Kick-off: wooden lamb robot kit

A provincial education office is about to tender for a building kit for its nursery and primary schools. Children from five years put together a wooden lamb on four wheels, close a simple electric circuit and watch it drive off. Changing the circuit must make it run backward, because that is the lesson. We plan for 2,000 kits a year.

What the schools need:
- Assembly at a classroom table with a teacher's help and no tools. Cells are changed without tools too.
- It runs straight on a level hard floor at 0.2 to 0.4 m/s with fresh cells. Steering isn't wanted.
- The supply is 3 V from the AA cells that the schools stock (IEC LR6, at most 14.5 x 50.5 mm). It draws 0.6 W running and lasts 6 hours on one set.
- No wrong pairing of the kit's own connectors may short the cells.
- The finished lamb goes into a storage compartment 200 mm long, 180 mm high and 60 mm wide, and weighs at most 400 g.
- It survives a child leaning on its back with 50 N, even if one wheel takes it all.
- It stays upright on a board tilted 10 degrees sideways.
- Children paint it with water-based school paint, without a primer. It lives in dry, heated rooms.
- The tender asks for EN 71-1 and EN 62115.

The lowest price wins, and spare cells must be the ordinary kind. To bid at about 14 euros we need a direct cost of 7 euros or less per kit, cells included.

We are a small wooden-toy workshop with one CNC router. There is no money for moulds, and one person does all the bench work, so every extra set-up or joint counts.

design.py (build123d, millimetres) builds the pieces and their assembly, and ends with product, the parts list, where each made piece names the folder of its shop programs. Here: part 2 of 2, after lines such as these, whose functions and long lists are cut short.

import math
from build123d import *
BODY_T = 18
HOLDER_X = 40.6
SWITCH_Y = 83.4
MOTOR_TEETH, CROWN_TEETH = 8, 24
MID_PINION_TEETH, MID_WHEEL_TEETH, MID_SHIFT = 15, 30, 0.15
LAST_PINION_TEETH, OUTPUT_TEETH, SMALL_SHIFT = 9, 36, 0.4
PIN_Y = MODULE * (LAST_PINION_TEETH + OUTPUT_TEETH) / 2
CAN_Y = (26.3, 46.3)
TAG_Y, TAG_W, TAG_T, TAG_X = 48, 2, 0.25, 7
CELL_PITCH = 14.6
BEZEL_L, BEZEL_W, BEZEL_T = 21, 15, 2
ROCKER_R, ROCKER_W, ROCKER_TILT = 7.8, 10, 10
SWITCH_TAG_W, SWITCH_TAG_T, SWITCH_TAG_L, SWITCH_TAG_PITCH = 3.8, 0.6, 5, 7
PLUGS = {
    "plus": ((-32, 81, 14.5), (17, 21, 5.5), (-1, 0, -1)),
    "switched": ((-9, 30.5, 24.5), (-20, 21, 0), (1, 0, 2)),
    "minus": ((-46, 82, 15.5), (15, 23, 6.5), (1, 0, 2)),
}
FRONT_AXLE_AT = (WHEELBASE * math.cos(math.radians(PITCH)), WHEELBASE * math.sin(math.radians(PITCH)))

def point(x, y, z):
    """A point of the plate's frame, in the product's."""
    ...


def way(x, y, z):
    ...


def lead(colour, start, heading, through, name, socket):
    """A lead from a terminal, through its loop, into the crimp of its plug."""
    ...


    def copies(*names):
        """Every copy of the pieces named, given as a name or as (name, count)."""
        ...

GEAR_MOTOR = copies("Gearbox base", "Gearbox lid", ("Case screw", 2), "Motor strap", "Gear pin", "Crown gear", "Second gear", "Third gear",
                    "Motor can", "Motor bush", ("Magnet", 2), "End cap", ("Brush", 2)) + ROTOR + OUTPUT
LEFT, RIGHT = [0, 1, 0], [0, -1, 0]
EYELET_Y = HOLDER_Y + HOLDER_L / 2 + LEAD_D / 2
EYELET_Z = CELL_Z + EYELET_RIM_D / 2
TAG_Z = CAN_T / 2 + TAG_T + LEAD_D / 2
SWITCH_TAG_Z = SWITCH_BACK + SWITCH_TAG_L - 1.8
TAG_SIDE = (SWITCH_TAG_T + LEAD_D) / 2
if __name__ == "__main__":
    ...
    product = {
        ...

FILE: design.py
        "joins": [
            # All-purpose glue on both ABS flanks, 1000 mm2 in shear
            ["Gearbox base-1", "Lamb body-1", "glue"],
            ["Gearbox lid-1", "Lamb body-1", "glue"],
            ["Holder tray-1", "Lamb body-1", "press"],
            ["Switch housing-1", "Lamb body-1", "press"],
            ["Rear wheel-1", "Output gear-1", "press"],
            ["Rear wheel-2", "Shaft end-1", "press"],
            ["Motor pinion-1", "Rotor-1", "press"],
            *[[f"Front wheel-{k}", "Front axle-1", "glue"] for k in (1, 2)],  # 130 mm2 each
            *[[f"Cell-{k}", "Holder tray-1", "snap"] for k in (1, 2)],  # their springs push them under the lips
            *[[f"Eye back-{k}", "Lamb body-1", "glue"] for k in (1, 2)],  # by their own adhesive backs
            *[[f"Jumper pin-{k}", f"Jumper socket-{k}", "press"] for k in (1, 2, 3)],  # sprung contacts that fingers pull apart
        ],
        "joints": [
            {"name": "rear axle", "type": "hinge", "on": "body", "moves": "rear wheels", "at": point(0, 0, 0), "axis": LEFT},
            {"name": "front axle", "type": "hinge", "on": "body", "moves": "front wheels", "at": point(*FRONT_AXLE_AT, 0), "axis": LEFT},
            {"name": "third gear", "type": "hinge", "on": "body", "moves": "third gear", "at": point(0, PIN_Y, 0), "axis": LEFT},
            # The second gear runs loose on the output shaft's core, not in the case
            {"name": "second gear", "type": "hinge", "on": "body", "moves": "second gear", "at": point(0, 0, 0), "axis": LEFT},
            {"name": "crown gear", "type": "hinge", "on": "body", "moves": "crown gear", "at": point(0, PIN_Y, 0), "axis": LEFT},
            {"name": "rotor", "type": "hinge", "on": "body", "moves": "rotor", "at": point(0, CAN_Y[0], 0), "axis": way(0, 1, 0)},
            {"name": "switch", "type": "hinge", "on": "body", "moves": "rocker", "at": point(0, SWITCH_Y, -(BODY_T + BEZEL_T) / 2), "axis": way(-1, 0, 0),
             "range": [0, 2 * ROCKER_TILT], "holds_by": ["Rocker-1", "Switch housing-1"]},  # by its undrawn spring, plunger and contact blade
        ],
        "couples": [
            {"follows": "third gear", "drive": "rear axle", "ratio": -OUTPUT_TEETH / LAST_PINION_TEETH, "between": ["Third gear-1", "Output gear-1"]},
            {"follows": "second gear", "drive": "third gear", "ratio": -MID_WHEEL_TEETH / MID_PINION_TEETH, "between": ["Second gear-1", "Third gear-1"]},
            {"follows": "crown gear", "drive": "second gear", "ratio": -MID_WHEEL_TEETH / MID_PINION_TEETH, "between": ["Crown gear-1", "Second gear-1"]},
            {"follows": "rotor", "drive": "crown gear", "ratio": -CROWN_TEETH / MOTOR_TEETH, "between": ["Motor pinion-1", "Crown gear-1"]},
        ],
        # At 3 V the gear motor gives 100 rpm unloaded and 0.04 N m at stall: 0.31 m/s at most.
        "drives": [{"joint": "rear axle", "by": ["Motor can-1", "Rotor-1"], "rated": 0.01, "peak": 0.04, "speed": 600}],
        "rolls": {"along": [1, 0, 0], "wheels": [["rear axle", "Rear wheel-1"], ["front axle", "Front wheel-1"]], "driven_by": "rear axle"},
        # One rail: 3 V from two AA cells in series, 0.2 A running and 1 A at most at stall; 26 AWG leads and 3 A plugs.
        # Holder plus, blue, red, switch, brown, white, motor, purple, black, holder minus. The switch cuts the only drive;
        # there is no driver, board, brake or sensor. Both motor leads end in pins: swapping them reverses the lamb.
        # Both holder leads end in sockets and can't be plugged together.
        "cables": [
            lead("#3f86dc", (HOLDER_X + CELL_PITCH / 2, EYELET_Y, EYELET_Z), (0, 0, 1), [(47.5, EYELET_Y, 3), (45, EYELET_Y + 0.2, 7), (43.5, 110.5, 11.5), (31.5, 117, 16), (21, 118.5, 17.5), (9, 116.5, 18.5), (-2.5, 111, 19), (-13.5, 101.5, 19)], "plus", True),
            lead("#d8323c", (0, SWITCH_Y + TAG_SIDE, SWITCH_TAG_Z), (0, 0, 1), [(0.5, 82.5, 12), (-1.5, 73, 14), (-4.5, 60.5, 15), (-12, 50.5, 15), (-21.5, 46.5, 14.5), (-31, 48, 13), (-39.5, 55, 11.5), (-43.5, 62.5, 10.5)], "plus", False),
            lead("#b08c6c", (0, SWITCH_Y + SWITCH_TAG_PITCH - TAG_SIDE, SWITCH_TAG_Z), (1, -1, 3), [(0.5, 86.5, 12), (-13, 82.5, 19), (-26.5, 80, 22), (-35.5, 75, 24), (-39.5, 65, 25), (-35, 56, 25.5), (-26.5, 48, 25)], "switched", True),
            lead("#e6ebe6", (-TAG_X, TAG_Y, TAG_Z), (1, -3, 0), [(-2, 42.3, 8.3), (5.5, 39.7, 9.1), (16, 35, 13), (25, 30.5, 17), (31.5, 23.5, 21), (31.5, 17.5, 23.5), (26, 14.5, 24.5), (17, 13.5, 24.5), (7.5, 15.5, 24.5)], "switched", False),
            lead("#8260cc", (TAG_X, TAG_Y, TAG_Z), (-1, -2, 0), [(3, 44.3, 9.5), (-4.5, 41.3, 9.6), (-11.5, 36.5, 12), (-24, 32.5, 14), (-38.5, 34.5, 14), (-50, 42.5, 12.5), (-56.5, 57, 10.5)], "minus", False),
            lead("#343e42", (HOLDER_X - CELL_PITCH / 2, EYELET_Y, EYELET_Z), (0, 0, 1), [(31.5, EYELET_Y, 5), (26.3, 107.8, 10.4), (20, 109.5, 12), (9.5, 112.5, 13), (-3.5, 114.5, 15), (-16, 112.5, 18), (-29, 104, 20)], "minus", True),
        ],
        "order": [
            {"put": ["Lamb body-1"]},
            {"put": GEAR_MOTOR, "from": LEFT, "travel": 40},
            {"put": copies("Switch housing", "Rocker", ("Switch tag", 2)), "from": LEFT, "travel": 30},
            {"put": copies("Holder tray", ("Holder terminal", 4), "Holder link", ("Holder spring", 2)), "from": LEFT, "travel": 30},
            # The glue has set. The left wheel presses the motor onto its stops, then lies on the table and backs the shaft for the right one.
            {"put": ["Rear wheel-2"], "from": LEFT, "travel": 20},
            {"put": ["Rear wheel-1"], "from": RIGHT, "travel": 20},
            {"group": "front wheel on its axle", "steps": [{"put": ["Front wheel-2"]}, {"put": ["Front axle-1"], "from": RIGHT, "travel": 20}, {"put": ["Spacer-2"], "from": RIGHT, "travel": 40}]},
            {"put": ["@front wheel on its axle"], "from": LEFT, "travel": 50},
            {"put": ["Spacer-1"], "from": RIGHT, "travel": 20},
            {"put": ["Front wheel-1"], "from": RIGHT, "travel": 20},
            # The plugs come crimped on the units' leads, and hang on them; a hand only joins each pair
            *[step for k, name in enumerate(PLUGS, 1) for step in (
                {"put": [f"Socket housing-{k}", f"Jumper socket-{k}"], "from": RIGHT, "travel": 20},
                {"put": [f"Pin housing-{k}", f"Jumper pin-{k}"], "from": way(*-Vector(PLUGS[name][1])), "travel": 10})],
            {"put": ["Eye back-1", "Eye dome-1", "Pupil-1"], "from": RIGHT, "travel": 15},
            {"put": ["Eye back-2", "Eye dome-2", "Pupil-2"], "from": LEFT, "travel": 15},
            *[{"put": [name], "from": LEFT, "travel": 25} for name in copies(("Cell", 2))],  # each is tilted in, minus end first, against its spring
        ],
        "show": [
            {"move": {"switch": 2 * ROCKER_TILT}, "seconds": 1},
            {"move": {"rear axle": 900}, "seconds": 4, "steady": True},
            {"move": {"switch": 0}, "seconds": 1},
        ],
        "spec": {"grams": 310, "volts": 3, "watts": 0.6, "run_hours": 6},
    }
